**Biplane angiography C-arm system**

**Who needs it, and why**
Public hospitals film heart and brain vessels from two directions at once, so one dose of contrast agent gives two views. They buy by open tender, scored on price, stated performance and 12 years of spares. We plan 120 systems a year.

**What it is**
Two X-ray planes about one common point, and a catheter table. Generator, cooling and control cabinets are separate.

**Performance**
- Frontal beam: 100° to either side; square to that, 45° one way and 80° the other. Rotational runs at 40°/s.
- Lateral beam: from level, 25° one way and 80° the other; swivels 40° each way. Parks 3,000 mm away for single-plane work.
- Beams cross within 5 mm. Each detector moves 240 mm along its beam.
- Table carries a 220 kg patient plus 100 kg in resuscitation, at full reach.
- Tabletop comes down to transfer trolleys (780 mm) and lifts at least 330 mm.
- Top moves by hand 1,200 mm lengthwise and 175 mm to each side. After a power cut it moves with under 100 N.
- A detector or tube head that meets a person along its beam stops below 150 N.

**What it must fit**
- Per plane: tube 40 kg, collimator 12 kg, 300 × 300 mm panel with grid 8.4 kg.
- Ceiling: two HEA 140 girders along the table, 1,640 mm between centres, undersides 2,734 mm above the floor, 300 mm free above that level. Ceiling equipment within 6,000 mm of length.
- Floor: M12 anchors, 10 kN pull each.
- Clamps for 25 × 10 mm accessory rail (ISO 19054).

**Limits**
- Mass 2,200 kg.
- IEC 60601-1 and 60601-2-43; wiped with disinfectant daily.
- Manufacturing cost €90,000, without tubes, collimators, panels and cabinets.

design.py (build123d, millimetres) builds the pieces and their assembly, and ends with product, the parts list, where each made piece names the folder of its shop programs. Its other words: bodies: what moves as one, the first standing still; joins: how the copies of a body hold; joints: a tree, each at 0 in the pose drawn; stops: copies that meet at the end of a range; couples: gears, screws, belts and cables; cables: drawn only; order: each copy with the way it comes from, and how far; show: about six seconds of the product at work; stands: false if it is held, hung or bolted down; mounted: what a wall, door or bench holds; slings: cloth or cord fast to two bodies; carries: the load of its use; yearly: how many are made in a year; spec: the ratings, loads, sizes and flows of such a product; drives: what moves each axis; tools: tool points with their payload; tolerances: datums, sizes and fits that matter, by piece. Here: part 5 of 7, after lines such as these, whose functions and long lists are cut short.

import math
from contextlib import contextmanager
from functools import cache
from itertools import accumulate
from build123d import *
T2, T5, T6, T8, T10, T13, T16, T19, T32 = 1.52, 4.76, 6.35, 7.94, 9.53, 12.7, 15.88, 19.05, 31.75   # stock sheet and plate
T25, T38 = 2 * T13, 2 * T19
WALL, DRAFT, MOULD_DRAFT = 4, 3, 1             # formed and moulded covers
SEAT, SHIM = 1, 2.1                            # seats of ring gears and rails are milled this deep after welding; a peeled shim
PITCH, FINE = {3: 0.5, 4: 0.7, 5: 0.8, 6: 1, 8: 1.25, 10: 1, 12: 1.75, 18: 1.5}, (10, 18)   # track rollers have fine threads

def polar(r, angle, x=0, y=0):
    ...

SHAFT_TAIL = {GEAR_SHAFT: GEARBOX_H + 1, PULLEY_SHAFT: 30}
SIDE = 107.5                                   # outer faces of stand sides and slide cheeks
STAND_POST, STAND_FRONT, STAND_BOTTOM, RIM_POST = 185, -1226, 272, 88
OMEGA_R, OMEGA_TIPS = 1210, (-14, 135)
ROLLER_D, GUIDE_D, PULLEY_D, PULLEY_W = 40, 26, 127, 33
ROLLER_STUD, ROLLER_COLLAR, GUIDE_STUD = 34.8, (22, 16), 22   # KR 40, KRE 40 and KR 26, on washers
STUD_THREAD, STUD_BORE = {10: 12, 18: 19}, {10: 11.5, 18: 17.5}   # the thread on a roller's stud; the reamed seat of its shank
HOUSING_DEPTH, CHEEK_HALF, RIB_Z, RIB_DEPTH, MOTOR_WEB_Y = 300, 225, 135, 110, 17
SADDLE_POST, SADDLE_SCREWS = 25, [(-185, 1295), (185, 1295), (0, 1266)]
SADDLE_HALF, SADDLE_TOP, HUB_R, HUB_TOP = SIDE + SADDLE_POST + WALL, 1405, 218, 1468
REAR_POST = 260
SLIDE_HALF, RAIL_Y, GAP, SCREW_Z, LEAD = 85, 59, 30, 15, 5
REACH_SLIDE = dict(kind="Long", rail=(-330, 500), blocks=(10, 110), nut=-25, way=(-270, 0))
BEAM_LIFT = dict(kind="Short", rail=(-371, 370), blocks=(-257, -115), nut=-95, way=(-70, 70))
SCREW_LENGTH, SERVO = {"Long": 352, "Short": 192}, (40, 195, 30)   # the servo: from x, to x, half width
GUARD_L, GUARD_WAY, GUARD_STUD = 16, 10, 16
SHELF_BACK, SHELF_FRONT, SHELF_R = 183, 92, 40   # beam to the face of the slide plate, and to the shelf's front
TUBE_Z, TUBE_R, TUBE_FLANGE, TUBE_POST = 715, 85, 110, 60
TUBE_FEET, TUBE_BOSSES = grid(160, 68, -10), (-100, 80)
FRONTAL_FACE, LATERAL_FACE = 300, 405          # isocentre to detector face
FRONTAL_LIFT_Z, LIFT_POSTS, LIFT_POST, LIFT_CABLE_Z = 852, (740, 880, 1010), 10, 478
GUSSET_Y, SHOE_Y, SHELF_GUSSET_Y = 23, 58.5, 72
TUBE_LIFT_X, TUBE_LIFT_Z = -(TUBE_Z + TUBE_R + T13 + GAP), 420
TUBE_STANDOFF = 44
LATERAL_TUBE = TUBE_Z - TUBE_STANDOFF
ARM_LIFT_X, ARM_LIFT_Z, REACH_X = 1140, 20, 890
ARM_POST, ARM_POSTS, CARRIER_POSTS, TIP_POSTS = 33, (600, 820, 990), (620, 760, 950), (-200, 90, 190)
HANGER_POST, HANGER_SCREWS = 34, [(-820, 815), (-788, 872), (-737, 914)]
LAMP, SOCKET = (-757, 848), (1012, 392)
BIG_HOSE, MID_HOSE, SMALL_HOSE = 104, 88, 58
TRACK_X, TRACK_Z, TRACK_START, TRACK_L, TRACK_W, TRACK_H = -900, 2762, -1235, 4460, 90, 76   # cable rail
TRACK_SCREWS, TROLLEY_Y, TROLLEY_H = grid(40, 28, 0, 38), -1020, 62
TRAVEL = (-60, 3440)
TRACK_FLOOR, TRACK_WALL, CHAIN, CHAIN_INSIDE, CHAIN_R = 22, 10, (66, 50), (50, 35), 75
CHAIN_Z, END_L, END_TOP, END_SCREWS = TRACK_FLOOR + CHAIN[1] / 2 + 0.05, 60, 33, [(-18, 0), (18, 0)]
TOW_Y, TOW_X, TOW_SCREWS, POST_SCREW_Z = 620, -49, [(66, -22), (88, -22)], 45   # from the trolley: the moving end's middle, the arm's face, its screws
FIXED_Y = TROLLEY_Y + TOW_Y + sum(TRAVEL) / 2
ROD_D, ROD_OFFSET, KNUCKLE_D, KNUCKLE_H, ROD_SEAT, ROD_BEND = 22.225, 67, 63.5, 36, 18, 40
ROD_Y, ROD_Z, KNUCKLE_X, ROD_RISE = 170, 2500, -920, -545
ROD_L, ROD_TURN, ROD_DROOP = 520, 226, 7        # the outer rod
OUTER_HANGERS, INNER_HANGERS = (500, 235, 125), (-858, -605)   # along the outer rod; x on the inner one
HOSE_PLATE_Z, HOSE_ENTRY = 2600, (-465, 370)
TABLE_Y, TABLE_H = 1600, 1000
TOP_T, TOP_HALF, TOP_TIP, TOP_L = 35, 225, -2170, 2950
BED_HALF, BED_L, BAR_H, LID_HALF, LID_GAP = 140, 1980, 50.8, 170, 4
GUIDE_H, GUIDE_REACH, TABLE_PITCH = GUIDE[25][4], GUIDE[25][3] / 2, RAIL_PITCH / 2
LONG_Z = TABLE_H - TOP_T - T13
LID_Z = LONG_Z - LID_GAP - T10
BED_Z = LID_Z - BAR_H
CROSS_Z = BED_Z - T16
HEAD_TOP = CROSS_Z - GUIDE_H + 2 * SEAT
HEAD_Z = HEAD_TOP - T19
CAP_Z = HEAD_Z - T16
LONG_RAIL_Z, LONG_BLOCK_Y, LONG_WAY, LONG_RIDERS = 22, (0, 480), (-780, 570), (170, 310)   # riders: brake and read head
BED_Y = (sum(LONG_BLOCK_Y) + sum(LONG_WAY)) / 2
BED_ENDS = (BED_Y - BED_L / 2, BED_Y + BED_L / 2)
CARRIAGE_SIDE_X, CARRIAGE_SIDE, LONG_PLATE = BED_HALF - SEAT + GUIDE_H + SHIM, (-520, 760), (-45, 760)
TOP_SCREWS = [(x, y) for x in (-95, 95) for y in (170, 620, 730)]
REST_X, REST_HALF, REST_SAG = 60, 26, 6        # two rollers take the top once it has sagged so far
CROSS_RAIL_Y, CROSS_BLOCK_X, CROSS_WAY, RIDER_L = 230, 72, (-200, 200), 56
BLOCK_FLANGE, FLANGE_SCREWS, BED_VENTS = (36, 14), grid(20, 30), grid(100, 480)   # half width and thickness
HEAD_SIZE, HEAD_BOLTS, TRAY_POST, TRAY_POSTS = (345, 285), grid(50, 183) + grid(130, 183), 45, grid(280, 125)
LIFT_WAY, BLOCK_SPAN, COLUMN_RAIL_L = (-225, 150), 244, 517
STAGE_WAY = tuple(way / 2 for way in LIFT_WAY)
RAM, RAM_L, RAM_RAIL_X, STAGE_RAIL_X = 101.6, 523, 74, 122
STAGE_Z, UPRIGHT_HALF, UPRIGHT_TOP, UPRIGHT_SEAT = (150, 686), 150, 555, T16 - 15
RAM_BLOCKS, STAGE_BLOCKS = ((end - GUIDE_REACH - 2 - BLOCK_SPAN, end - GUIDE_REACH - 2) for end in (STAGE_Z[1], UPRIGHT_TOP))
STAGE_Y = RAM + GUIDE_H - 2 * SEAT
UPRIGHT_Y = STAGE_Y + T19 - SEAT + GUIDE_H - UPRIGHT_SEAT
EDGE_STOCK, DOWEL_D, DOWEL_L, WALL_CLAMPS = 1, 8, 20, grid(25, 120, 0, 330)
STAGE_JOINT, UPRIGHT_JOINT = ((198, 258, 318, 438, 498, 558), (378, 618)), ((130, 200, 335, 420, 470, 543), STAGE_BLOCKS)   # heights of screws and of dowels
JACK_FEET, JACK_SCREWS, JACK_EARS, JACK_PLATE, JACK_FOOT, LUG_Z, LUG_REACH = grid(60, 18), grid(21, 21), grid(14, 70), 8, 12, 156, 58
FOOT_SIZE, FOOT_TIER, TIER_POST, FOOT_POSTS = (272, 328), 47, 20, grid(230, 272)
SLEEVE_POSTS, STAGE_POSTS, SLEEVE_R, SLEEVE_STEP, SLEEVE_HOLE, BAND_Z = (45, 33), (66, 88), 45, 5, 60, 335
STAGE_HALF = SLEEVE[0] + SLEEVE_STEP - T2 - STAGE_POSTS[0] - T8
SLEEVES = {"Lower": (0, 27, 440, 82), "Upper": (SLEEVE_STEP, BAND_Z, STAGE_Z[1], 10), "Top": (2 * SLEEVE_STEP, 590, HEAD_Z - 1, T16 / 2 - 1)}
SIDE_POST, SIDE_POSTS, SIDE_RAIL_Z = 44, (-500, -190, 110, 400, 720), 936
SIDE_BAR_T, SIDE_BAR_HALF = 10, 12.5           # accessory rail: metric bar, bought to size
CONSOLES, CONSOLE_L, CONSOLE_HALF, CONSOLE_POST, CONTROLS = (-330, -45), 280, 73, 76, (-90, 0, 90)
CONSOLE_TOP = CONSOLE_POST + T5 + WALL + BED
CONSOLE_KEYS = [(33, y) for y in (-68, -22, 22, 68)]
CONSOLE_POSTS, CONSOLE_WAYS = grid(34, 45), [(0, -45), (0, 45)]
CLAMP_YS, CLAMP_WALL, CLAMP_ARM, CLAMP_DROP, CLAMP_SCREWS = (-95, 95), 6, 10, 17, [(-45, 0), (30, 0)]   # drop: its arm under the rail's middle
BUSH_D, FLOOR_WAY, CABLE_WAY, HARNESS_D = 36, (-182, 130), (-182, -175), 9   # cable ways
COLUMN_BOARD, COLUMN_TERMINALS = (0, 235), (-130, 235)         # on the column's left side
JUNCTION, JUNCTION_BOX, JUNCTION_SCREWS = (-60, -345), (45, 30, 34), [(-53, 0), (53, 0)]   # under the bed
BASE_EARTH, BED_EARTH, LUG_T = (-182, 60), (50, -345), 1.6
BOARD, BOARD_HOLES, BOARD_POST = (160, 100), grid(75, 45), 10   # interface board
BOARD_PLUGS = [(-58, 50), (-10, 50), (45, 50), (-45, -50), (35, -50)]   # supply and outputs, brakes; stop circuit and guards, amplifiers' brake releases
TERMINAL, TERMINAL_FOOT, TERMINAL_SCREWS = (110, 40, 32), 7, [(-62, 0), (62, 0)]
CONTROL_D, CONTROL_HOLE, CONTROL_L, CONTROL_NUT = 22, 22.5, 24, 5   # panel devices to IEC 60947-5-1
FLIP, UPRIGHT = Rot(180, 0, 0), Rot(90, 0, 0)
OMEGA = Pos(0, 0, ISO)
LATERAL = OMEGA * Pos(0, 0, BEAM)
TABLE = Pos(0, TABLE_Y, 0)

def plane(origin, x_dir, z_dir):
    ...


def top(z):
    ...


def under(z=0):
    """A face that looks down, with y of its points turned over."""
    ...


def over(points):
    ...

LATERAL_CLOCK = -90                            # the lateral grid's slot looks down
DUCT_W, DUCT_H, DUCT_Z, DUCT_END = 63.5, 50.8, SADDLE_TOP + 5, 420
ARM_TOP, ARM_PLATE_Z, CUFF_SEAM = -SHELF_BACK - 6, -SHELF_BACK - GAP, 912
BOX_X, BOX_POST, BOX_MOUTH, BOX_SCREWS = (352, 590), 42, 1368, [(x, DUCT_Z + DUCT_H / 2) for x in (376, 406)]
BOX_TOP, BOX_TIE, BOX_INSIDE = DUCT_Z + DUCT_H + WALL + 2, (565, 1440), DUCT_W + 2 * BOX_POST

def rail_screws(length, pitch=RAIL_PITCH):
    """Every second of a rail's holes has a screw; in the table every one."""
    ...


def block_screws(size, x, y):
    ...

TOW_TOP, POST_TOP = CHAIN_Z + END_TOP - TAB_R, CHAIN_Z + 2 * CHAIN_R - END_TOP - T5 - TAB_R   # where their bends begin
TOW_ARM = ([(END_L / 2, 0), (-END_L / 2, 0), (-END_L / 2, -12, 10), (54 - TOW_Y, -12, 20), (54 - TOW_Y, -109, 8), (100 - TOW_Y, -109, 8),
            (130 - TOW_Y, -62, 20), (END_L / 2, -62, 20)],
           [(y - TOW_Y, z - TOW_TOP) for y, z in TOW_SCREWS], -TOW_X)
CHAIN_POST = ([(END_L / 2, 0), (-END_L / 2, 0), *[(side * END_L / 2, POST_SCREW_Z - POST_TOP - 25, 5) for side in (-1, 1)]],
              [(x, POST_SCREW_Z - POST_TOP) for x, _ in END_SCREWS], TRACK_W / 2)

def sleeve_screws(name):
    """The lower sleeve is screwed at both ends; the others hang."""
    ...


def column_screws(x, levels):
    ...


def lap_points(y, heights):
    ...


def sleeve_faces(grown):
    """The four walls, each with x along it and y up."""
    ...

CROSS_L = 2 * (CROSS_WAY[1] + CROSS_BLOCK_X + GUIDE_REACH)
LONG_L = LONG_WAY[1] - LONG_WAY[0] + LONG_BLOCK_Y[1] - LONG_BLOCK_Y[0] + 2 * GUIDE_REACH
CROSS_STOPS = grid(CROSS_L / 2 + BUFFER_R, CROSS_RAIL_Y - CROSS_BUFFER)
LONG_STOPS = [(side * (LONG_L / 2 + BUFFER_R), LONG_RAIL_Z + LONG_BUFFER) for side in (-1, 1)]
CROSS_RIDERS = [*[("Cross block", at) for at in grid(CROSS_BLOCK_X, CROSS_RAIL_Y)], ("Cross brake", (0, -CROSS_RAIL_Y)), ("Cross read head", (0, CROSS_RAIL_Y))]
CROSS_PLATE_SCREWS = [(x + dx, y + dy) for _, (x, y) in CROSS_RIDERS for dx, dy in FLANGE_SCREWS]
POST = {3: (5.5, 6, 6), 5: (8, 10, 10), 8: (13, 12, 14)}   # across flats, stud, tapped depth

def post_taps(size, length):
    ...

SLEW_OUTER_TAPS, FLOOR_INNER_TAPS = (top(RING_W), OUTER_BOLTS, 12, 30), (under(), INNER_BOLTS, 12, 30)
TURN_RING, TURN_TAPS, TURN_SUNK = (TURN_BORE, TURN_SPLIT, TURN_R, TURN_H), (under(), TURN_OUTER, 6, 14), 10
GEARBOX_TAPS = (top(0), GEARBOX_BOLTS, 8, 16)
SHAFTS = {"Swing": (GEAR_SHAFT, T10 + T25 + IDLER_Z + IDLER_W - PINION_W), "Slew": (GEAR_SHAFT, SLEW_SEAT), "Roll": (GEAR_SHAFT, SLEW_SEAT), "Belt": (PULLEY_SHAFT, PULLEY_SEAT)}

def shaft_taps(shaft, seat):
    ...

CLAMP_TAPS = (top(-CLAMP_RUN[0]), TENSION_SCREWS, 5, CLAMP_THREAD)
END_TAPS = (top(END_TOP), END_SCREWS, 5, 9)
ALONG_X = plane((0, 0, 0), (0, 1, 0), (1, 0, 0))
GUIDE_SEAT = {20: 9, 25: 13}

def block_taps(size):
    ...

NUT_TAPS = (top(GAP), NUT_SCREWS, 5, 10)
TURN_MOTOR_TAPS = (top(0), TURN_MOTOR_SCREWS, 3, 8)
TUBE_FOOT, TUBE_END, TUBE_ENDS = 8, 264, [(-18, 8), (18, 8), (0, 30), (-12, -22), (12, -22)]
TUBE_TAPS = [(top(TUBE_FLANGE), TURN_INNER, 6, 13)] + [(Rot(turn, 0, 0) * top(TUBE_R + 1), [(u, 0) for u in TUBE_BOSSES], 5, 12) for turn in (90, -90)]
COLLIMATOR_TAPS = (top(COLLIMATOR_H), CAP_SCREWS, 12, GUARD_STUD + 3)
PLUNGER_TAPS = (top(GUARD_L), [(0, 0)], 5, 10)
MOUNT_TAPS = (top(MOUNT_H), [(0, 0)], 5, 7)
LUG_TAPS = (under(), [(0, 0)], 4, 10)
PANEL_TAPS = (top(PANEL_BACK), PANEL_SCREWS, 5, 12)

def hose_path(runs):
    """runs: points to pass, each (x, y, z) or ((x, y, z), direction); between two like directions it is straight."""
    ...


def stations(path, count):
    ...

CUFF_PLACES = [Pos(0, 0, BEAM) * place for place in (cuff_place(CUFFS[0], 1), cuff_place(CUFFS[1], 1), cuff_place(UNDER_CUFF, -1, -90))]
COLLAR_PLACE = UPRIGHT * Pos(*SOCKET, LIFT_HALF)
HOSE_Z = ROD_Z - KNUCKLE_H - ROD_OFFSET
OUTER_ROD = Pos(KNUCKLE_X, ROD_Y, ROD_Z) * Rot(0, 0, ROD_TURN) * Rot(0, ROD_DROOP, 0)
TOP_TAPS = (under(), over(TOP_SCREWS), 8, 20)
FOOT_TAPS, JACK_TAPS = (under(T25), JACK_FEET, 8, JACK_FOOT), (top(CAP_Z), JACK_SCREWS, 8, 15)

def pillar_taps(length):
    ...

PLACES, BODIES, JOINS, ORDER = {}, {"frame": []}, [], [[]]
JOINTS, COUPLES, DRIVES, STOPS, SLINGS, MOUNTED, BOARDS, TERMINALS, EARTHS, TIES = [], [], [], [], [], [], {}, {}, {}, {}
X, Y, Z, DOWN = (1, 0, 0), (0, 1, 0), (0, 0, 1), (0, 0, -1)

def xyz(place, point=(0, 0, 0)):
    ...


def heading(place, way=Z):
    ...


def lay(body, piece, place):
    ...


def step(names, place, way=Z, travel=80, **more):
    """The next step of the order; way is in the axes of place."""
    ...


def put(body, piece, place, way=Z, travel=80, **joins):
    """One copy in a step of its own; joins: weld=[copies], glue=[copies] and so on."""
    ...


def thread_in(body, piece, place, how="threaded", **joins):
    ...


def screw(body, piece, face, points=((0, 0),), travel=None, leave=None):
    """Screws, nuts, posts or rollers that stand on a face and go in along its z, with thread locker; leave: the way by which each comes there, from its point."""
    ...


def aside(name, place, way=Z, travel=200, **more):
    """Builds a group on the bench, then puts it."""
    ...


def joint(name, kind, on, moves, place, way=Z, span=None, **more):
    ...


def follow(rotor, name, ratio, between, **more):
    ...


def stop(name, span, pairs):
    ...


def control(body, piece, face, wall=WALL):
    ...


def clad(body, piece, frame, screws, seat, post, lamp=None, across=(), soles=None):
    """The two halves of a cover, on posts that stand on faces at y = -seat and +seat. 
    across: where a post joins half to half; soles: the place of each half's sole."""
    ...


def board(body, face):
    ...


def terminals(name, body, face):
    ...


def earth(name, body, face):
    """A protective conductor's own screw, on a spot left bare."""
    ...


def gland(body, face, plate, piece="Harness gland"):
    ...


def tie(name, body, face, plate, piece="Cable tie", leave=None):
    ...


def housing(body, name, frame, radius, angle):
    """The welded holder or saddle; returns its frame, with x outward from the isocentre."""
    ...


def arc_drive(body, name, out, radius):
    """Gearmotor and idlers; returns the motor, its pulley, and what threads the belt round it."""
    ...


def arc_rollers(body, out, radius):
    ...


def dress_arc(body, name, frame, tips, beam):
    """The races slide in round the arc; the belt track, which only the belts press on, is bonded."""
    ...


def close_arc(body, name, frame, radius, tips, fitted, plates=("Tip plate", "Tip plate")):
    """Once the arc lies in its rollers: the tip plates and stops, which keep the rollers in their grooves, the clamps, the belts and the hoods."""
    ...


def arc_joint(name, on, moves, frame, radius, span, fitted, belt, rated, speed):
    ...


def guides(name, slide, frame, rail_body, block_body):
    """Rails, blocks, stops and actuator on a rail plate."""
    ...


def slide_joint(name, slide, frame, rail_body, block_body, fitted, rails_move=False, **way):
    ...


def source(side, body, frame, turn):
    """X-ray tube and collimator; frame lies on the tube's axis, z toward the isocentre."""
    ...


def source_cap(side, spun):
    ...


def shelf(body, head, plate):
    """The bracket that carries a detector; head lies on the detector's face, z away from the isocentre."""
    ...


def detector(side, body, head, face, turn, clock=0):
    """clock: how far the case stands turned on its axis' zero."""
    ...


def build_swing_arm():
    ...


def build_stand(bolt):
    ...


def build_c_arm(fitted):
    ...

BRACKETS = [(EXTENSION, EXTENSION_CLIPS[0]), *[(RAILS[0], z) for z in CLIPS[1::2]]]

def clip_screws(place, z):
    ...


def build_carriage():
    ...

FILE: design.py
def build_chain():
    """The trolley tows one end of the chain; a post on the cable rail holds the other."""
    trolley, fixed = Pos(TRACK_X, TROLLEY_Y, TRACK_Z), Pos(TRACK_X, FIXED_Y, TRACK_Z)
    moving_end, fixed_end = trolley * Pos(0, TOW_Y, CHAIN_Z) * Rot(0, 0, 90), fixed * top(CHAIN_Z + 2 * CHAIN_R) * Rot(0, 0, 90) * FLIP
    put("carriage", "Chain end", moving_end)
    arm = trolley * Pos(TOW_X - T5, TOW_Y, TOW_TOP) * ALONG_X
    put("carriage", "Tow arm", arm, DOWN)
    screw("carriage", "Cap screw M5x20", arm * under(), over(TOW_ARM[1]))
    screw("carriage", "Nut M5", arm * top(T5 + 10), TOW_ARM[1], 10)
    screw("carriage", "Cap screw M5x12", moving_end * top(END_TOP + T5), END_SCREWS)
    post = fixed * plane((TRACK_W / 2 + T5, 0, POST_TOP), (0, -1, 0), (-1, 0, 0))
    with aside("chain post", post, DOWN, 80):
        put("frame", "Chain post", post)
        put("frame", "Chain end", fixed_end, DOWN)
        screw("frame", "Cap screw M5x12", fixed_end * top(END_TOP + T5), END_SCREWS)
    screw("frame", "Cap screw M5x12", post * under(), over(CHAIN_POST[1]))
    SLINGS.append([thread_in("carriage", "Energy chain", Pos(TRACK_X, 0, TRACK_Z + CHAIN_Z) * Rot(0, 0, 90)), "carriage", "frame"])


def build_rail_hose(plate):
    track = plane((TRACK_X, TRACK_START + TRACK_L, TRACK_Z), X, (0, -1, 0))
    with aside("cable rail", Pos(), Z, 60):
        rail = put("frame", "Cable rail", track)
        for place, z in BRACKETS:
            MOUNTED.append(put("frame", "Cable rail bracket", place * top(z - T32 / 2), (-1, 0, 0), weld=[rail]))
    for place, z in BRACKETS:
        clip_screws(place, z)
    trolley = put("carriage", "Trolley", Pos(TRACK_X, TROLLEY_Y, TRACK_Z), (0, -1, 0), 280)
    build_chain()
    put("frame", "Cable rail cap", track * top(TRACK_L), Z, 20)
    screw("frame", "Cap screw M5x16", track * top(TRACK_L + T5), TRACK_SCREWS)
    knee, hangers = Pos(KNUCKLE_X, ROD_Y, ROD_Z - KNUCKLE_H / 2), []
    with aside("hose rod", Pos(), DOWN, 150):
        inner = put("carriage", "Inner rod", knee * Pos(KNUCKLE_D / 2 - ROD_SEAT, 0, -KNUCKLE_H / 2))
        for x in INNER_HANGERS[::-1]:
            hangers.append(put("carriage", "Hose hanger", Pos(x, ROD_Y, HOSE_Z) * ALONG_X, DOWN, x - KNUCKLE_X + 20, clamp=[inner]))
        put("carriage", "Lower knuckle", knee * top(-KNUCKLE_H), (-1, 0, 0), 30, glue=[inner])
        upper = put("carriage", "Upper knuckle", knee * Rot(0, 0, ROD_TURN), Z, 20)
        screw("carriage", "Cap screw M8x60", knee * top(KNUCKLE_H))
        outer = put("carriage", "Outer rod", OUTER_ROD * Pos(KNUCKLE_D / 2 - ROD_SEAT, 0, 0) * ALONG_X, Z, 30, glue=[upper])
        for x in OUTER_HANGERS[::-1]:
            hangers.append(put("carriage", "Hose hanger", OUTER_ROD * Pos(x, 0, -ROD_OFFSET) * ALONG_X, Z, ROD_L - x + 20, clamp=[outer]))
    screw("carriage", "Cap screw M12x30", Pos(ROD_RISE, ROD_Y, HOSE_PLATE_Z + T8))
    thread_in("carriage", "Rail hose", Pos(), glue=[trolley, plate])


def build_lateral_tube(tube_lift):
    fitted = guides("tube lift", BEAM_LIFT, tube_lift, "omega", "tube")
    put("tube", "Tube slide", tube_lift)
    slide_joint("tube lift", BEAM_LIFT, tube_lift, "omega", "tube", fitted, travel=60)
    screw("tube", f"Post M8x{TUBE_STANDOFF}", LATERAL * plane((-TUBE_Z - TUBE_R, 0, 0), DOWN, X), TUBE_FEET)
    _, spun = source("Lateral", "tube", LATERAL * plane((-LATERAL_TUBE, 0, 0), DOWN, X), 0)
    clad("tube", "Tube housing", LATERAL, [(-LATERAL_TUBE, -u) for u in TUBE_BOSSES], TUBE_R + 1, TUBE_POST)
    source_cap("Lateral", spun)


def build_omega(bolt):
    flat = OMEGA * UPRIGHT
    tube_lift, arm_lift = OMEGA * plane((TUBE_LIFT_X, 0, TUBE_LIFT_Z), Z, X), OMEGA * plane((ARM_LIFT_X, 0, ARM_LIFT_Z), Z, (-1, 0, 0))
    with aside("saddle and omega", Pos(), DOWN, 120):
        out, ribs = housing("saddle", "Saddle", OMEGA, OMEGA_R, 90)
        put("saddle", "Duct", OMEGA * plane((RIB_Z + T13, 0, DUCT_Z + DUCT_H / 2), Z, X), weld=ribs[1:])
        box = clad("saddle", "Hose box", OMEGA, BOX_SCREWS, DUCT_W / 2, BOX_POST, across=[BOX_TIE])
        fitted = arc_drive("saddle", "omega slide", out, OMEGA_R)
        arc_rollers("saddle", out, OMEGA_R)
        with aside("omega", OMEGA, DOWN, 60, turn={"at": xyz(OMEGA), "axis": list(Y), "angle": 65}):
            beam = put("omega", "Omega beam", flat)
            gussets = [put("omega", "Hanger gusset", flat * top(z), (1, -1, 0), weld=[beam]) for z in (SHOE_Y, -SHOE_Y - T19)]
            plate = put("omega", "Hanger plate", tube_lift, (-1, 0, 0), 300, weld=gussets)
            for z, way in ((SLIDE_HALF, Z), (-SLIDE_HALF - T13, DOWN)):
                put("omega", "Hanger rib", flat * top(z), way, weld=[plate])
            ribs = [put("omega", "Tip rib", flat * top(z), (-1, 0, 0), weld=[beam]) for z in (SHOE_Y, -SHOE_Y - T13)]
            put("omega", "Tip slide", arm_lift, Z, weld=ribs)
            dress_arc("omega", "Omega", OMEGA, OMEGA_TIPS, beam)
        belt, tips = close_arc("omega", "Omega", OMEGA, OMEGA_R, OMEGA_TIPS, fitted, ("Hose tip plate", "Tip plate"))
        build_lateral_tube(tube_lift)
    bolt(travel=100, leave=lambda point: (math.copysign(400, point[0]), 0, 0))
    arc_joint("omega slide", "saddle", "omega", OMEGA, OMEGA_R, (-90, 30), fitted, belt, 1250, 8)
    face = flat * top(SIDE)
    screw("saddle", f"Post M5x{SADDLE_POST}", face, SADDLE_SCREWS)
    put("saddle", "Saddle cover near", flat, Z, 250)
    screw("saddle", "Cover screw M5x10", face * top(SADDLE_POST + WALL), SADDLE_SCREWS)
    face, points = flat * under(-SIDE), over(SADDLE_SCREWS)
    screw("saddle", f"Post M5x{SADDLE_POST}", face, points)
    put("saddle", "Saddle cover far", flat, DOWN, 250)
    screw("saddle", f"Post M5x{REAR_POST}", face * top(SADDLE_POST + WALL), points)
    put("saddle", "Rear box", flat * top(-SADDLE_HALF - 2), DOWN, 280)
    screw("saddle", "Cover screw M5x10", face * top(SADDLE_POST + REAR_POST + 2 * WALL), points)
    return arm_lift, box, tips[0]


def build_lateral_heads(arm_lift, box, tip):
    clad("omega", "Hanger cover", OMEGA, HANGER_SCREWS, SHOE_Y + T19, HANGER_POST, LAMP)
    fitted = guides("arm lift", BEAM_LIFT, arm_lift, "omega", "arm")
    reach = LATERAL * Pos(REACH_X, 0, ARM_PLATE_Z)
    with aside("arm", arm_lift):
        back = put("arm", "Arm back", arm_lift)
        plate = put("arm", "Arm plate", reach, (-1, 0, 0), weld=[back])
        for z in (RAIL_Y - T13 / 2, -RAIL_Y - T13 / 2):
            put("arm", "Arm gusset", LATERAL * UPRIGHT * top(z), (-1, -1, 0), weld=[back, plate])
    slide_joint("arm lift", BEAM_LIFT, arm_lift, "omega", "arm", fitted, travel=620)
    fitted = guides("reach", REACH_SLIDE, reach, "arm", "carrier")
    head = LATERAL * plane((LATERAL_FACE, 0, 0), Z, X)
    with aside("carrier", reach):
        face = shelf("carrier", head, put("carrier", "Carrier plate", reach))
    slide_joint("reach", REACH_SLIDE, reach, "arm", "carrier", fitted)
    panel = detector("Lateral", "carrier", head, face, 0, LATERAL_CLOCK)
    hoods = clad("omega", "Tip cover", OMEGA, [(ARM_LIFT_X + T13 / 2, z) for z in TIP_POSTS], SLIDE_HALF, LIFT_POST)
    collar = put("omega", "Hose collar", OMEGA * COLLAR_PLACE, glue=hoods[:1])
    carrier = clad("carrier", "Carrier cover", LATERAL, [(x, T13 / 2 - SHELF_BACK) for x in CARRIER_POSTS], SLIDE_HALF, ARM_POST)
    arm = clad("arm", "Arm cover", LATERAL, [(x, ARM_PLATE_Z - T13 / 2) for x in ARM_POSTS], SLIDE_HALF, ARM_POST)
    cuffs = [put(body, "Cuff", OMEGA * place, Z, 40, glue=[wall]) for body, place, wall in zip(("carrier", "arm", "arm"), CUFF_PLACES, (carrier[0], *arm))]
    SLINGS.append([thread_in("saddle", "Loop hose", OMEGA, glue=[box[0], collar]), "saddle", "omega"])
    SLINGS.append([thread_in("carrier", "Carrier hose", OMEGA, glue=cuffs[:2]), "carrier", "arm"])
    SLINGS.append([thread_in("arm", "Arm hose", OMEGA, glue=[cuffs[2], tip]), "arm", "omega"])
    return panel


WALLS = [TABLE * Rot(0, 0, 90 * k) * UPRIGHT for k in range(4)]


def table_rail(body, piece, seat, length):
    rail = put(body, piece, seat, Z, 30)
    screw(body, "Cap screw M6x25", seat * top(GUIDE_SEAT[25]), [(x, 0) for x in rail_screws(length, TABLE_PITCH)])
    return rail


def column_guides(rail_body, block_body, face, x, start, levels):
    """Four rails on the two faces at that distance from the middle, each with two blocks."""
    for wall in WALLS[::2]:
        for side in (-1, 1):
            seat = wall * Pos(side * x, start, face - SEAT) * Rot(0, 0, 90)
            table_rail(rail_body, "Ram rail", seat, COLUMN_RAIL_L)
            for z in levels[::-1]:
                put(block_body, "Large block", seat * Pos(z - start, 0, 0), (-1, 0, 0), z - start + 50)


def sleeve(name, body, lift=0):
    """lift: how far above its place a quarter is brought to the column."""
    (grown, low, high, _), panels = SLEEVES[name], []
    for turn in ((0, 0, 0), (180, 0, 0), (0, 180, 0), (0, 0, 180)):
        place = TABLE * top((low + high) / 2) * Rot(*turn)
        panels.append(lay(body, f"{name} sleeve", place))
        step(panels[-1:], place, (1, 1, 0), 120, **({"path": [[0, 0, lift], heading(place, (90, 90, 0))]} if lift else {}))
    for face in sleeve_faces(grown):
        screw(body, "Cover screw M5x10", TABLE * face, sleeve_screws(name))
    return panels


def lap(body, piece, face, y, joint_holes, plates):
    """Screws and dowels of a side plate; plates: that plate, and the walls at its -x and +x."""
    screw(body, piece, face, lap_points(y, joint_holes[0]))
    for x, z in lap_points(y, joint_holes[1]):
        put(body, "Dowel", face * Pos(x, z, -DOWEL_L), Z, DOWEL_L + 2, press=[plates[0], plates[1 + (x > 0)]])


def build_foot():
    base = put("frame", "Table base", TABLE)
    sides = [put("frame", "Column side", wall * top(UPRIGHT_HALF), Z, weld=[base]) for wall in WALLS[1::2]]
    MOUNTED.append(base)
    gland("frame", TABLE * Pos(*FLOOR_WAY, T25), base, "Cable gland")
    earth("column", "frame", TABLE * Pos(*BASE_EARTH, T25) * Rot(0, 0, 90))
    bay = WALLS[3] * top(UPRIGHT_HALF + T10)   # behind the lower sleeve, where nothing drips
    board("frame", bay * Pos(*COLUMN_BOARD) * Rot(0, 0, 90))
    terminals("column", "frame", bay * Pos(*COLUMN_TERMINALS) * Rot(0, 0, 90))
    tie("column", "frame", bay * Pos(105, 490) * Rot(0, 0, -90), sides[1], "Small cable tie")
    screw("frame", f"Post M5x{TIER_POST}", TABLE * top(T25), FOOT_POSTS)
    put("frame", "Foot tier", TABLE * top(T25 + TIER_POST + WALL - FOOT_TIER), Z, UPRIGHT_TOP + 20)
    screw("frame", f"Post M5x{TRAY_POST}", TABLE * top(T25 + TIER_POST + WALL), FOOT_POSTS)
    put("frame", "Foot tier", TABLE * top(T25 + TIER_POST + TRAY_POST + 2 * WALL - FOOT_TIER), Z, UPRIGHT_TOP)
    screw("frame", "Cover screw M5x10", TABLE * top(T25 + TIER_POST + TRAY_POST + 2 * WALL), FOOT_POSTS)
    return sides


def build_telescope():
    """On the bench, from the ram outward; the jack goes in last, from below."""
    ram = put("table", "Ram", TABLE * top(CAP_Z - RAM_L))
    put("table", "Ram cap", TABLE * top(CAP_Z), weld=[ram])
    column_guides("table", "stage", RAM, RAM_RAIL_X, CAP_Z - RAM_L, RAM_BLOCKS)
    walls, uprights = [], []
    for turn, wall in zip((180, 0), WALLS[::2]):
        with aside(f"stage wall at {turn}", wall, Z, 120):
            walls.append(put("stage", "Stage wall", wall * top(STAGE_Y)))
            put("stage", "Stage lug", TABLE * Rot(0, 0, turn) * top(LUG_Z), DOWN, weld=walls[-1:])
        screw("stage", "Cap screw M6x25", wall * top(STAGE_Y + T19), column_screws(RAM_RAIL_X, RAM_BLOCKS))
    for wall, way in zip(WALLS[1::2], (1, -1)):
        side = put("stage", "Stage side", wall * top(STAGE_HALF))
        lap("stage", "Button screw M8x20", wall * top(STAGE_HALF + T8), STAGE_Y + T19 / 2, STAGE_JOINT, [side, *walls[::way]])
    column_guides("stage", "frame", STAGE_Y + T19, STAGE_RAIL_X, STAGE_Z[0], STAGE_BLOCKS)
    for wall in WALLS[::2]:
        uprights.append(put("frame", "Upright", wall * top(UPRIGHT_Y)))
        screw("frame", "Cap screw M6x25", wall * top(UPRIGHT_Y + T16), column_screws(STAGE_RAIL_X, STAGE_BLOCKS))
    jack = [lay("frame", "Jack", TABLE), lay("stage", "Jack tube", TABLE), lay("table", "Jack rod", TABLE)]
    step(jack, TABLE, DOWN, CAP_Z)
    screw("stage", "Cap screw M8x16", TABLE * under(LUG_Z - JACK_PLATE), JACK_EARS)
    screw("table", "Countersunk M8x30", TABLE * top(HEAD_Z), JACK_SCREWS)
    return uprights, jack


def build_column():
    with aside("column", TABLE):
        sides = build_foot()
        with aside("telescope", TABLE, Z, UPRIGHT_TOP):
            uprights, jack = build_telescope()
        screw("frame", "Countersunk M8x35", TABLE * under(), JACK_FEET)
        for wall, side, way in zip(WALLS[1::2], sides, (1, -1)):
            lap("frame", "Cap screw M8x25", wall * top(UPRIGHT_HALF + T10), UPRIGHT_Y + T16 / 2, UPRIGHT_JOINT, [side, *uprights[::way]])
    joint("table lift", "slide", "frame", "table", TABLE * top(RAM_BLOCKS[0]), Z, LIFT_WAY)
    joint("table stage", "slide", "frame", "stage", TABLE * top(STAGE_BLOCKS[0]), Z, STAGE_WAY)
    follow("table stage", "table lift", 0.5, jack[1:], unit=True)
    stop("table lift", LIFT_WAY, [jack[1:]] * 2)
    stop("table stage", STAGE_WAY, [jack[:2]] * 2)
    DRIVES.append({"joint": "table lift", "by": jack[::2], "rated": 10000, "peak": 12000, "speed": 20, "brake": True})
    for k, wall in enumerate(WALLS):
        screw("frame", f"Post M5x{SLEEVE_POSTS[1 - k % 2]}", wall * top((UPRIGHT_Y + T16, UPRIGHT_HALF + T10)[k % 2]), sleeve_screws("Lower"))
        screw("stage", f"Post M5x{STAGE_POSTS[1 - k % 2]}", wall * top((STAGE_Y + T19, STAGE_HALF + T8)[k % 2]), sleeve_screws("Upper"))
    sleeve("Lower", "frame", lift=80)
    thread_in("stage", "Edge guard", TABLE * top(BAND_Z), "wound", glue=sleeve("Upper", "stage"))
    thread_in("table", "Top guard", TABLE * top(SLEEVES["Top"][1]), "wound", glue=sleeve("Top", "table"))


def build_bed():
    """The column's head, and the bed that floats across it when its brake lets go."""
    with aside("table head", TABLE):
        head = put("table", "Head plate", TABLE * top(HEAD_Z))
        gland("table", TABLE * Pos(*CABLE_WAY, HEAD_TOP), head)
        tie("head", "table", TABLE * Pos(0, -140, HEAD_TOP), head, "Small cable tie")
        screw("table", f"Post M5x{TRAY_POST}", TABLE * under(HEAD_Z), TRAY_POSTS)
        put("table", "Head tray", TABLE * under(HEAD_Z), Z, 90)
        screw("table", "Cover screw M5x10", TABLE * under(HEAD_Z - TRAY_POST - WALL), TRAY_POSTS)
    screw("table", "Countersunk M12x35", TABLE * top(HEAD_TOP), HEAD_BOLTS)
    cross_rails = [table_rail("table", "Cross rail", TABLE * Pos(-CROSS_L / 2, y, HEAD_TOP - SEAT), CROSS_L) for y in (-CROSS_RAIL_Y, CROSS_RAIL_Y)]
    flanks = [TABLE * plane((side * BED_HALF, BED_Y, BED_Z), (0, side, 0), (side, 0, 0)) for side in (1, -1)]
    with aside("bed", TABLE, path=[[CROSS_L / 2 + BED_HALF + 20, 0, 0], [0, 0, 100]]):
        floor = put("cross", "Cross plate", TABLE * top(CROSS_Z))
        bars = [put("cross", "Bed bar", face * top(-T16), Y, weld=[floor]) for face in flanks]
        ends = [put("cross", "Bed end", TABLE * Pos(0, y, BED_Z) * UPRIGHT, Y, weld=[floor, *bars]) for y in (BED_ENDS[0] + T10, BED_ENDS[1])]
        put("cross", "Bed lid", TABLE * top(LID_Z), weld=bars + ends)
        for turn in (0, 180):
            stand = TABLE * Pos(0, BED_ENDS[0] - REST_HALF, TABLE_H - TOP_T - REST_SAG - ROLLER_D / 2) * Rot(0, 0, turn) * ALONG_X * top(REST_X)
            put("cross", "Roller stand", stand, Y, weld=ends[:1])
            screw("cross", "Load roller", stand * top(T38))
        long_rails = [table_rail("cross", "Table rail", face * Pos(-LONG_L / 2, LONG_RAIL_Z, -SEAT), LONG_L) for face in flanks]
        riders = [put("cross", piece, TABLE * Pos(*at, HEAD_TOP - SEAT), DOWN, 30) for piece, at in CROSS_RIDERS]
        screw("cross", "Cap screw M6x25", TABLE * under(CROSS_Z + SEAT - BLOCK_FLANGE[1]), over(CROSS_PLATE_SCREWS))
        box = TABLE * Pos(*JUNCTION) * under(CROSS_Z)
        put("cross", "Junction box", box, Z, 20)
        screw("cross", "Cap screw M5x16", box * top(TERMINAL_FOOT), JUNCTION_SCREWS)
        earth("bed", "cross", TABLE * Pos(*BED_EARTH) * under(CROSS_Z) * Rot(0, 0, -90))
        tie("bed", "cross", TABLE * Pos(0, -50) * under(CROSS_Z) * Rot(0, 0, 180), floor, "Small cable tie")
    stops = screw("table", "Stop buffer", TABLE * top(HEAD_TOP), CROSS_STOPS)
    joint("table across", "slide", "table", "cross", TABLE * top(CROSS_Z), X, CROSS_WAY, holds_by=[riders[4], cross_rails[0]])
    stop("table across", CROSS_WAY, [[riders[k], stops[k]] for k in (0, 2)])
    return flanks, long_rails[0]

def console(y, controls, rail):
    """A closed box on two clamps."""
    place = TABLE * Pos(CARRIAGE_SIDE_X + T16 + SIDE_POST + SIDE_BAR_T + CLAMP_WALL + 0.5 + CONSOLE_HALF, y, SIDE_RAIL_Z - CLAMP_DROP + T5)
    with aside(f"console at {y}", place, (0, -1, 0), y - SIDE_POSTS[0] + CONSOLE_L):
        put("top", "Console panel", place * top(CONSOLE_POST))
        screw("top", "Console post", place * under(CONSOLE_POST), CONSOLE_POSTS)
        screw("top", "Countersunk M5x12", place * top(CONSOLE_POST + T5), CONSOLE_POSTS)
        shell = put("top", "Console", place, Z, 100)
        for point in CONSOLE_KEYS:
            put("top", "Key", place * Pos(*point, CONSOLE_TOP), Z, 10, glue=[shell])
        for piece, v in zip(controls, CONTROLS):
            control("top", piece, place * Pos(0, v, CONSOLE_TOP), CONSOLE_TOP - CONSOLE_POST)
        base = put("top", "Console base", place, DOWN)
        screw("top", "Countersunk M5x12", place * under(-T5), CONSOLE_POSTS)
        for way in CONSOLE_WAYS:
            gland("top", place * Pos(*way) * under(-T5), base)
        for v in CLAMP_YS:
            put("top", "Rail clamp", place * Pos(0, v), DOWN, 40, clamp=[rail])
            screw("top", "Cap screw M6x16", place * Pos(0, v) * under(-T5 - CLAMP_ARM), CLAMP_SCREWS)


def build_top(flanks, rail):
    """The tabletop on its carriage. Side rails, consoles and grip travel with it."""
    front = [screw("cross", "Stop buffer", face * top(-SEAT), [at])[0] for face, at in zip(flanks, LONG_STOPS)]
    riders, side_rails = [], []
    with aside("top", TABLE, path=[[0, BED_ENDS[1] - CARRIAGE_SIDE[0] + 40, 0], [0, 0, 100]]):
        plate = put("top", "Long plate", TABLE * top(LONG_Z))
        for side, more in ((1, zip(("Long brake", "Long read head"), LONG_RIDERS)), (-1, ())):
            put("top", "Carriage side", TABLE * ALONG_X * top(side * (CARRIAGE_SIDE_X + T16 / 2) - T16 / 2), (0, -1, 0), weld=[plate])
            for piece, y in [*[("Long block", y) for y in LONG_BLOCK_Y], *more]:
                seat = TABLE * plane((side * (BED_HALF - SEAT), y, BED_Z + LONG_RAIL_Z), Y, (side, 0, 0))
                put("top", "Shim", seat * top(GUIDE_H), DOWN, 30)
                riders.append(put("top", piece, seat, DOWN, 30))
                screw("top", "Cap screw M6x25", seat * top(GUIDE_H + SHIM + T16), block_screws(25, 0, 0))
            face, points = TABLE * plane((side * (CARRIAGE_SIDE_X + T16), 0, SIDE_RAIL_Z), Y, (side, 0, 0)), [(y, 0) for y in SIDE_POSTS]
            screw("top", f"Post M8x{SIDE_POST}", face, points)
            side_rails.append(put("top", "Side rail", face * top(SIDE_POST), Z, 20))
            screw("top", "Countersunk M8x20", face * top(SIDE_POST + SIDE_BAR_T), points)
        couch = put("top", "Tabletop", TABLE * top(LONG_Z + T13), Z, 40)
        screw("top", "Countersunk M8x30", TABLE * under(LONG_Z), over(TOP_SCREWS))
    rear = [screw("cross", "Stop buffer", face * top(-SEAT), [at])[0] for face, at in zip(flanks, LONG_STOPS[::-1])]
    joint("table along", "slide", "cross", "top", TABLE * Pos(0, sum(LONG_BLOCK_Y) / 2, BED_Z + LONG_RAIL_Z), Y, LONG_WAY, holds_by=[riders[2], rail])
    stop("table along", LONG_WAY, [[riders[0], front[0]], [riders[1], rear[0]]])
    console(CONSOLES[1], ("Joystick",) * 3, side_rails[0])
    console(CONSOLES[0], ("Stop button", "Grip", "Joystick"), side_rails[0])
    return couch


FRONTAL_PANEL = build_c_arm(build_stand(build_swing_arm()))
SWIVEL_BOLTS, HOSE_PLATE = build_carriage()
LATERAL_PANEL = build_lateral_heads(*build_omega(SWIVEL_BOLTS))
build_rail_hose(HOSE_PLATE)
build_column()
COUCH = build_top(*build_bed())

# An axis has its whole range only while the other machines stand clear; else the controller stops it short of them.
OMEGA_PARKED = {"travel": TRAVEL[1]}
BOTH_PARKED = {**OMEGA_PARKED, "stand swivel": -90, "table along": LONG_WAY[1]}
FIRST = {**dict.fromkeys(("swing", "stand swivel", "omega swivel", "omega slide", "tube lift", "arm lift", "reach", "table across", "table along"), OMEGA_PARKED),
         **dict.fromkeys(("roll", "C slide", "table lift"), BOTH_PARKED), "lateral detector": {**OMEGA_PARKED, "reach": -150}}
JOINTS = [dict(axis, after=FIRST[axis["name"]]) if axis["name"] in FIRST else axis for axis in JOINTS]

# ---------------------------------------------------------------- materials, finishes and ratings
STEEL, GEAR_STEEL, ALUMINIUM, EXTRUDED = "structural steel S355", "steel C45", "aluminium 6061-T6", "aluminium 6063-T6"
WHITE, SLATE, PRIMED = "#e3e7ee paint", "#7f8fa8 paint", "#55585c paint"
MADE = [
    (STEEL, PRIMED, "Floor plate, Swing foot, Swing nose, Swing web, Swing rib, Swing top, Swing belly, Motor plate, Flange, Stand side, Stand face, Stand tie, Holder cheek, Saddle cheek, Housing rib, Motor web"),
    (STEEL, WHITE, "Duct, Cross tube, Side tube, Inner tube, Deck, Truck, Drive plate, Hose plate, Cross plate, Bed bar, Bed end, Bed lid, Roller stand, Long plate, Carriage side"),
    (STEEL, PRIMED, "Table base, Upright, Column side, Stage wall, Stage side, Stage lug, Ram, Ram cap"),
    (STEEL, "zinc steel", "Head plate, Idler stud"),
    (GEAR_STEEL, "blackened steel", "Ring gear, Pinion, Idler, Turn gear, Turn pinion"),
    ("stainless spring steel 301", "stainless steel", "C lip race, C back race, C side race, Omega lip race, Omega back race, Omega side race, Rail race"),
    ("stainless steel 304", "stainless steel", "Side rail"),
    ("steel DC01", WHITE, "Lower sleeve, Upper sleeve, Top sleeve"),
    (EXTRUDED, WHITE, "C beam, Omega beam, Ceiling rail, Rack rail, Rail extension, Cable rail"),
    (EXTRUDED, "#3f7fd0 paint", "C track"),
    (EXTRUDED, "#a08c62 paint", "Omega track"),
    (ALUMINIUM, WHITE, "Tip plate, Hose tip plate, Tube shoe, Tube plate, Tip gusset, Lift saddle, Hanger gusset, Hanger plate, Hanger rib, Tip rib, Tip slide, Cable rail cap, Hose inlet"),
    ("aluminium 5052-H32", "aluminium", "Swing tread, Tow arm, Chain post"),
    (ALUMINIUM, "aluminium", "Lift plate, Shelf, Shelf gusset, Tube slide, Arm back, Arm plate, Arm gusset, Carrier plate, Collimator plate, Panel plate, Console base, Console panel, Groove guard, Hose outlet"),
    (ALUMINIUM, SLATE, "Clip, End bracket, Cable rail bracket, Outer rod, Inner rod, Upper knuckle, Lower knuckle"),
    (ALUMINIUM, "#3f7fd0 paint", "Frontal case frame"),
    (ALUMINIUM, "#f08a10 paint", "Lateral case frame"),
    ("ABS", "#e3e7ee plastic", "Swing cover, Bumper, Toe plate, Stand front near, Stand front far, Stand back near, Stand back far, Holder cover near, Holder cover far, "
     "Pod near, Pod far, Frontal cap, Lateral cap, Bracket cover near, Bracket cover far, Lift housing near, Lift housing far, Lift sole, Case front, Case rear, "
     "Lateral case front, Frontal case rear, "
     "Carriage tray front, Carriage tray rear, Saddle cover near, Saddle cover far, Rear box, Hanger cover near, Hanger cover far, Tube housing near, Tube housing far, "
     "Tip cover near, Tip cover far, Arm cover near, Arm cover far, Carrier cover near, Carrier cover far, Foot tier, Head tray, Console, "
     "Hose collar, Hose box near, Hose box far, Cuff"),
    ("ABS", "#8b8d90 plastic", "Foot cover near, Foot cover far, Stand rim, Drum"),
    ("ABS", "#5d6a7e plastic", "Frontal skirt, Lateral skirt"),
    ("PA12", "#e3e7ee plastic", "Stand strip"),
    ("PA12", "#7f8fa8 plastic", "Trolley"),
    ("PA12", "#3f7fd0 plastic", "C clamp hood"),
    ("PA12", "#a08c62 plastic", "Omega clamp hood"),
    ("FR4", "green", "Interface board")]
SHARED = ("case frame", "clamp hood")          # one shape in two colours
PIECES = {name: {"folder": next((shape for shape in SHARED if shape in name), name.lower()).replace(" ", "_"), "material": material, "finish": finish}
          for material, finish, names in MADE for name in names.split(", ")}


def threads(face, points, size, depth, male=False):
    return [{"male": male, "d": size, "pitch": {**PITCH, CONTROL_D: 1.5}[size], "from": xyz(face, (*p, 0)), "to": xyz(face, (*p, -depth))} for p in points]


def stud(size, length):
    return threads(top(0), [(0, 0)], size, length, male=True)


def roller_thread(size, length):
    return threads(top(STUD_THREAD[size] - length), [(0, 0)], size, STUD_THREAD[size], male=True)


def buy(name, material, finish, **pieces):
    """The parts of one bought unit: piece = grams, or (grams, threads)."""
    for piece, data in pieces.items():
        grams, tapped = data if isinstance(data, tuple) else (data, None)
        PIECES[piece.replace("_", " ")] = {"bought": name, "material": material, "finish": finish, "grams": grams, **({"threads": tapped} if tapped else {})}


STANDARDS = {"Cap screw": "ISO4762", "Countersunk": "ISO10642", "Cover screw": "ISO7380", "Button screw": "ISO7380", "Set screw": "ISO4026"}
for name in PLACES:
    kind, _, size = name.rpartition(" ")
    if kind in STANDARDS:
        PIECES[name] = {"bought": f"{STANDARDS[kind]} {size}", **({"finish": WHITE} if kind == "Cover screw" else {})}
    if kind == "Post":
        d, length = map(int, size[1:].split("x"))
        buy(f"hexagon spacer M{d} x {length}, male and female", "steel", "zinc steel",
            **{name: (round(0.0066 * POST[d][0] ** 2 * length), stud(d, POST[d][1]) + threads(*post_taps(d, length)))})
buy(f"hexagon spacer 13 x {STAND_POST}, M8 male and M5 female", "steel", "zinc steel", Long_post=(210, stud(8, POST[8][1]) + threads(*post_taps(5, STAND_POST))))
PIECES.update({f"Nut M{d}": {"bought": f"ISO4032 M{d}"} for d in (5, 12)}, Dowel={"bought": f"ISO2338 {DOWEL_D}x{DOWEL_L}"})
buy("ball bearing 6208-2RS, 40 x 80 x 18, 19 kN static", "steel", "steel", Idler_bearing_inner=150, Idler_bearing_outer=220)
BLACK = "#26282b paint"
buy("crossed roller ring bearing 210 x 380 x 40, rings flush, sealed, drilled to order, outer ring tapped", "steel", "steel", Slewing_ring_inner=9000, Slewing_ring_outer=(12300, threads(*SLEW_OUTER_TAPS)))
buy("crossed roller ring bearing 210 x 380 x 40, rings flush, sealed, drilled to order, inner ring tapped", "steel", "steel", Floor_ring_inner=(9200, threads(*FLOOR_INNER_TAPS)), Floor_ring_outer=12100)
buy("crossed roller ring bearing 80 x 165 x 22, rings flush, sealed, drilled to order", "steel", "steel", Turn_ring_inner=1100, Turn_ring_outer=(1500, threads(*TURN_TAPS)))
for kind, rating, brake, grams in (("Swing", "400 W, 120:1 long shaft", 2, 5600), ("Slew", "400 W, 120:1", 2, 5600), ("Roll", "750 W, 70:1", 5, 7000), ("Belt", "400 W, 60:1", 2, 5200)):
    shaft, seat = SHAFTS[kind]
    buy(f"servo gearmotor 200 V {rating} right-angle gearbox, 3 arcmin, 24 V brake {brake} N m, absolute encoder, thermal protector", "aluminium", BLACK,
        **{f"{kind} gearmotor": (grams, threads(*GEARBOX_TAPS)), f"{kind} shaft": (round(0.0075 * shaft[0] ** 2 * (SHAFT_TAIL[shaft] + seat + shaft[3])), threads(*shaft_taps(shaft, seat)))})
buy("servo gearmotor 24 V 30 W, 100:1, brake, absolute encoder, thermal protector", "aluminium", BLACK, Turn_gearmotor=(330, threads(*TURN_MOTOR_TAPS)), Turn_shaft=25)
for kind, length in SCREW_LENGTH.items():
    buy(f"ball screw actuator 16 x 5 x {length}, 200 V 400 W servo, 24 V brake 2 N m, absolute encoder, thermal protector", "steel", "steel",
        **{f"{kind} screw servo": 2300, f"{kind} ball screw": round(1.5 * length), f"{kind} ball nut": (260, threads(*NUT_TAPS))})
buy("profile rail guide, size 20", "steel", "steel", Long_rail=1100, Short_rail=820, Small_block=(300, threads(*block_taps(20))))
buy("profile rail guide, size 25, 36 kN static", "steel", "steel", Ram_rail=1660, Large_block=(510, threads(*block_taps(25))))
buy("profile rail guide, size 25, 36 kN static, chromed, with wipers, absolute scale and read head, and electromagnetic rail brake: floating shoes, holds 1200 N on 24 V 12 W, drags 30 N without current",
    "steel", "steel", Cross_rail=2010, Table_rail=6140, Cross_block=590, Cross_brake=520, Cross_read_head=250,
    **{f"Long {rider}": (grams, threads(*block_taps(25))) for rider, grams in (("block", 510), ("brake", 460), ("read head", 200))})
buy("peel shim 56 x 48 x 2.1, in layers of 0.05", "stainless steel", "stainless steel", Shim=42)
buy("accessory rail clamp for 25 x 10, with knob and arm", "aluminium", "aluminium", Rail_clamp=210)
for name, length in (("Console post", CONSOLE_POST), ("Box post", BOX_INSIDE)):
    buy(f"hexagon spacer M5 x {length}, female at both ends", "steel", "zinc steel", **{name: (round(0.38 * length), [t for taps in pillar_taps(length) for t in threads(*taps)])})
buy("junction box 90 x 60 x 34, IP65, with terminals and glands", "ABS", "#e3e7ee plastic", Junction_box=120)
BELT_RACK = "toothed belt rack drive: two open belts HTD 5M, 15 wide, steel cords, 4 kN each at break, and pulley of 80 teeth"
buy(BELT_RACK, "rubber", "black rubber", C_belt=220, Omega_belt=250, Belt_loop=35)
buy(BELT_RACK, "aluminium", "aluminium", Belt_pulley=1000)
buy("belt tensioner with toothed slots for two HTD 5M, 15 wide", "steel", "zinc steel", Belt_clamp=(190, threads(*CLAMP_TAPS)))
buy("urethane buffer block 39 x 19 x 25", "rubber", "#3d5578 rubber", Groove_stop=20)
buy("energy chain 66 x 50, 50 x 35 inside with a shelf, R 75, 2.1 m, with end brackets and strain relief", "PA6", "#8b8d90 plastic",
    Energy_chain=2600, Chain_end=(130, threads(*END_TAPS)))
buy("belt idler 60 x 32 on ball bearings, stud M12", "aluminium", "aluminium", Belt_idler=(280, stud(12, 22)))
buy("rack and pinion set, module 1.5, 85 teeth; flanged rack 15 wide, in lengths", "steel", "blackened steel", Travel_rack=8500, Travel_pinion=3000)
buy("countersunk shaft end washer M8, 35 x 5", "steel", "zinc steel", End_washer=32)
buy("countersunk shaft end washer M8, 42 x 5", "steel", "zinc steel", Pinion_washer=48)
buy("countersunk shaft end washer M12, 50 x 8", "steel", "zinc steel", Stud_washer=105)
buy("track roller KR 40, stud M18 x 1.5, sealed", "steel", "steel", Load_roller=(250, roller_thread(18, ROLLER_STUD)))
buy("track roller KRE 40 with eccentric, stud M18 x 1.5, sealed", "steel", "steel", Eccentric_roller=(260, roller_thread(18, ROLLER_STUD)))
buy("hexagon nut M18 x 1.5", "steel", "zinc steel", Roller_nut=(45, threads(top(15), [(0, 0)], 18, 15)))
buy("track roller KR 26, stud M10 x 1, sealed", "steel", "steel", Guide_roller=(60, roller_thread(10, GUIDE_STUD)))
buy("stop pin M8 with urethane sleeve 22 x 20", "steel", "black rubber", Stop_buffer=(30, stud(8, 12)))
buy("rubber cable gland for a 36 hole, sealing one cable of 9", "rubber", "black rubber", Harness_gland=15)
buy("rubber cable gland for a 36 hole, gripping three cables", "rubber", "black rubber", Cable_gland=14)
buy("cable tie on a self-adhesive base", "ABS", "black plastic", Cable_tie=3, Small_cable_tie=2)
buy("terminal block, two tiers of spring clamps, 400 V 15 A, finger safe", "PA6", "#8b8d90 plastic", Terminal_block=160)
buy("ring terminal M6 with toothed washer", "brass", "zinc steel", Earth_lug=1)
buy("X-ray tube assembly 125 kV, 3 MHU, liquid cooled", "aluminium", "#c9ccd1 paint", **{"X-ray tube": (40000, [t for taps in TUBE_TAPS for t in threads(*taps)])})
buy("motorised X-ray collimator 24 V", "aluminium", "#c9ccd1 paint", Collimator=(12000, threads(*COLLIMATOR_TAPS)))
buy("flat panel X-ray detector 300 x 300, 24 V, with grid guides", "aluminium", "#111214 paint", Flat_panel=(7500, threads(*PANEL_TAPS)))
buy("anti-scatter grid 300 x 300, ratio 12, in a steel frame with handle and finger hole", "steel", "#111214 paint", Grid=900)
buy("holding magnet 60 x 10 x 8, neodymium in a steel channel, 30 N", "steel", "zinc steel", Grid_catch=30)
buy("carbon and foam sheet 332 x 332 x 4, with flange", "carbon fibre", "#111214 paint", Touch_face=220)
buy("collision switch M12, 24 V, normally closed, sprung plunger 25 N that gives 10; it opens when pressed, or pushed aside with 15 N", "stainless steel", "stainless steel",
    Guard_switch=(12, stud(12, GUARD_STUD)), Guard_plunger=(6, threads(*PLUNGER_TAPS)))
buy("cellular polyurethane bush 32 x 12.7 with lips and steel sleeve, 13 N/mm sideways, gives 5", "foam", "black rubber", Guard_bush=4)
buy("countersunk steel sleeve 12 x 12.7 for M5", "steel", "zinc steel", Guard_sleeve=8)
buy("rubber mount 15 x 15 with steel ends, M5 male and female, 5 N/mm sideways, gives 7", "rubber", "black rubber", Guard_mount=(9, stud(5, 8) + threads(*MOUNT_TAPS)))
buy("capacitive proximity tape, 24 V, self-adhesive, with amplifier and lead, senses a body at 80", "rubber", "black rubber", Case_tape=20, Frontal_cap_tape=80, Lateral_cap_tape=70)
buy("bond-on lug 24 x 11 x 14 with brass insert M4", "ABS", "#e3e7ee plastic", Case_lug=(5, threads(*LUG_TAPS)))
buy("membrane rocker key, oval, 24 V, self-adhesive, with lead", "rubber", "#7f9cc8 rubber", Key_pad=5)
buy("membrane key, round, 24 V, self-adhesive, with lead", "rubber", "#9aa0a8 rubber", Key=1)
NECK = stud(CONTROL_D, CONTROL_L)
buy("panel nut M22 x 1.5", "PA6", "black plastic", Panel_nut=(2, threads(top(CONTROL_NUT), [(0, 0)], CONTROL_D, CONTROL_NUT)))
buy("flat rubber gasket 22 x 28 x 3", "rubber", "black rubber", Panel_gasket=1)
buy("panel lamp 22 mm, 24 V LED", "PC", "#20d020 plastic", Lamp=(15, NECK))
buy("emergency stop button 22 mm, two channels, 24 V", "PC", "#c0281e plastic", Stop_button=(45, NECK))
buy("joystick 22 mm, Hall sensors, 24 V", "PC", "#6a6e75 plastic", Joystick=(60, NECK))
buy("palm grip with break contact, 22 mm, 24 V", "PC", "#6a6e75 plastic", Grip=(90, NECK))
buy("rubber buffer 54 x 18", "rubber", "#e3e7ee rubber", Buffer=40)
buy("hose hanger clip 88 for a 22 mm rod", "PA6", "#5d6a7e plastic", Hose_hanger=100)
for name, d, grams in (("Rail hose", MID_HOSE, 2000), ("Loop hose", BIG_HOSE, 2400), ("Carrier hose", SMALL_HOSE, 200), ("Arm hose", SMALL_HOSE, 270), ("Tube hose", SMALL_HOSE, 700)):
    buy(f"corrugated cable hose {d}, coated fabric on a wire helix", "fabric", "#b4b6b9 plastic", **{name: grams})
buy("carbon fibre tabletop 2950 x 450 with threaded inserts, for 220 kg and 100 kg more in resuscitation", "carbon fibre", "#5c6066 paint", Tabletop=(14000, threads(*TOP_TAPS)))
buy("telescopic ball screw jack in two stages, 200 V 400 W, 10 kN, stroke 375, safety nuts, brake, absolute encoder and thermal protector", "steel", BLACK,
    Jack=(7500, threads(*FOOT_TAPS)), Jack_tube=5500, Jack_rod=(4500, threads(*JACK_TAPS)))
buy("edge guard strip 34 x 2, self-adhesive", "rubber", "#8b8d90 rubber", Edge_guard=120, Top_guard=125)

# ---------------------------------------------------------------- electrics
# Generator, amplifiers, contactors and the 24 V supply stand in cabinets of their own; cables end at the floor ducts and at the energy chain's fixed end.
# Rails:  200 V 3-phase from one fused amplifier a motor, 3 A (400 W, peak 4.5 A) or 5 A (750 W, peak 7.5 A), on 1.5 mm2 cores with an earth core
#         24 V 10 A from the cabinet to each interface board (stand, carriage, table), fused there at T6.3A; its relays feed brakes and turn gearmotors
#         24 V 2 A from the cabinet, fused there, to each panel and collimator, with their fibres
#         2 x 62.5 kV, 1 A at most, from the generator to each tube, whose housing the screens earth; its stator lead; coolant out and back from the cooler
# Each hybrid motor cable holds power, earth, brake (24 V 0.4 A) and the absolute encoder's line. Trunks, motor cables and harnesses meet on a terminal block
# beside each board: power and encoder cores pass through it to the amplifiers, and only 24 V cores go to the board's five plugs.
# Stand, carriage, table column and bed each have an earth lead on a screw of its own.
# Floor duct:  swing and stand swivel motors, whose brakes their amplifiers feed; trunk to the stand's terminals; from there roll and C slide motors and,
#              through the tube hose, the C harness: detector lift, both turn gearmotors (24 V 1.6 A, drivers built in), panel and collimator
# Chain and rail hose: trunk to the carriage's terminals; from there travel, swivel and omega slide motors and, through the loop hose, the omega harness:
#              tube lift, arm lift, lamp, collimator and its turn gearmotor; through the two small hoses reach, panel and its turn gearmotor
# Table duct:  two trunks to the column's terminals; from there the jack, and the bed harness to the junction box: cross brake (24 V 0.5 A), its read head,
#              and the white cable to the consoles (grip, joysticks, keys, stop button) and on to the long brake and read head
# Brakes:      each motor's has a relay of its own, which its amplifier pulls only while the motor has torque. The tabletop's two rail brakes work the other way:
#              they hold on current, and their relays are pulled through the grip's break contact, so the top floats while the grip is held.
#              A 24 V 7 Ah battery in the cabinet, fused there, feeds them and their relays through a power cut, past K1 and K2
# Stop:        the button's two channels go to the cabinet's safety relay. That drops the drive contactors and K1 and K2 of each board. All motors' brakes close,
#              as in a power cut, but the battery still feeds the rail brakes: with the grip held, the top and the patient are drawn out by hand against 30 N a brake
# Guards:      the eight switches of a plane's detector case and collimator cap lie in one loop, through panel, collimator and harness to K3 of its board.
#              When it opens, the amplifiers stop all axes, the table's too, and then let them only back away; the detectors' keys go the same way to the controller
# Proximity:   each head's tape (24 V 20 mA) plugs into its panel or collimator. At 80 from a body the controller slows all axes to a tenth, and at 10 it stops them.
#              It also slows them where arms and table come close; the roll has its full speed only along a path that a slow trial run has found clear
CABLES = []


def cable(d, *legs, finish="black rubber"):
    """legs: (body, frame, points)"""
    spots = [(body, Vector(xyz(frame, point))) for body, frame, points in legs for point in points]
    ways = [(spots[min(k + 1, len(spots) - 1)][1] - spots[max(k - 1, 0)][1]).normalized() for k in range(len(spots))]
    CABLES.append({"d": d, "finish": finish, "through": [[body, [round(v, 1) for v in at], [round(v, 3) for v in way]] for (body, at), way in zip(spots, ways)]})


def around(radius, y, start, end):
    count = max(2, round(abs(end - start) / 8))
    return [spot(radius, y, start + (end - start) * k / count) for k in range(count + 1)]


def spot(radius, y, angle):
    x, z = polar(radius, angle)
    return x, y, z


def inside(runs, frame, bodies, offset=(0, 0)):
    """The two legs that follow a hose from end to end."""
    path = hose_path(runs)
    points = [tuple(at.from_local_coords((*offset, 0))) for at in stations(path, max(4, round(path.length / 70)))]
    return (bodies[0], frame, points[:len(points) // 2]), (bodies[1], frame, points[len(points) // 2:])


def backward(legs):
    return [(body, frame, points[::-1]) for body, frame, points in legs[::-1]]


def strand(offset, across, legs, carried=True):
    """The legs of one line in a bundle whose middle follows these; the offset's first way is across, and is carried along or kept."""
    spots, across, moved = [Vector(xyz(frame, point)) for _, frame, points in legs for point in points], Vector(across), []
    for k, at in enumerate(spots):
        way = (spots[min(k + 1, len(spots) - 1)] - spots[max(k - 1, 0)]).normalized()
        square = (across - way * across.dot(way)).normalized()
        across = square if carried else across
        moved.append(tuple(at + square * offset[0] + way.cross(square) * offset[1]))
    return [(body, Pos(), moved[end - len(points):end]) for (body, _, points), end in zip(legs, accumulate(len(leg[2]) for leg in legs))]


def tied(name, body, offset=(0, 0)):
    return body, TIES[name], [(x, *offset) for x in (-12, -4, 4, 12)]


def to_terminals(name, body, x, side):
    return body, TERMINALS[name], [(x, side * 48, 20), (x, side * TERMINAL[1] / 2, 18)]


def from_terminals(name, body, x, side):
    return backward([to_terminals(name, body, x, side)])[0]


def plug_in(name, body, side, way=lambda k: ()):
    """The leads from a terminal block to the plugs of its board; those of the far edge go round its ends."""
    near = math.copysign(1, (BOARDS[body].inverse() * TERMINALS[name]).position.Y)
    for k, (x, y) in enumerate(BOARD_PLUGS):
        end = math.copysign(BOARD[0] / 2 + 4.5, x)
        round_end = [(0.8 * end, -1.4 * y, 14), (end, -0.9 * y, 7), (end, 0, 7), (end, 0.9 * y, 7), (0.8 * end, 1.4 * y, 7)] if y * near < 0 else []
        cable(4, from_terminals(name, body, 6 * k - 12, side), *way(k), (body, BOARDS[body], [*round_end, (x, 1.3 * y, 7), (x, y, 6)]))


def earth_lead(name, body, *legs):
    cable(4, *legs, (body, EARTHS[name], [(24, 0, 9), (5.5, 0, LUG_T + 0.5)]), finish="#9acd32 rubber")


def to_tube(body, tube, end):
    return body, tube, [(-TUBE_END - 30, end[0], 0.8 * end[1] - 4), (-TUBE_END, *end)]
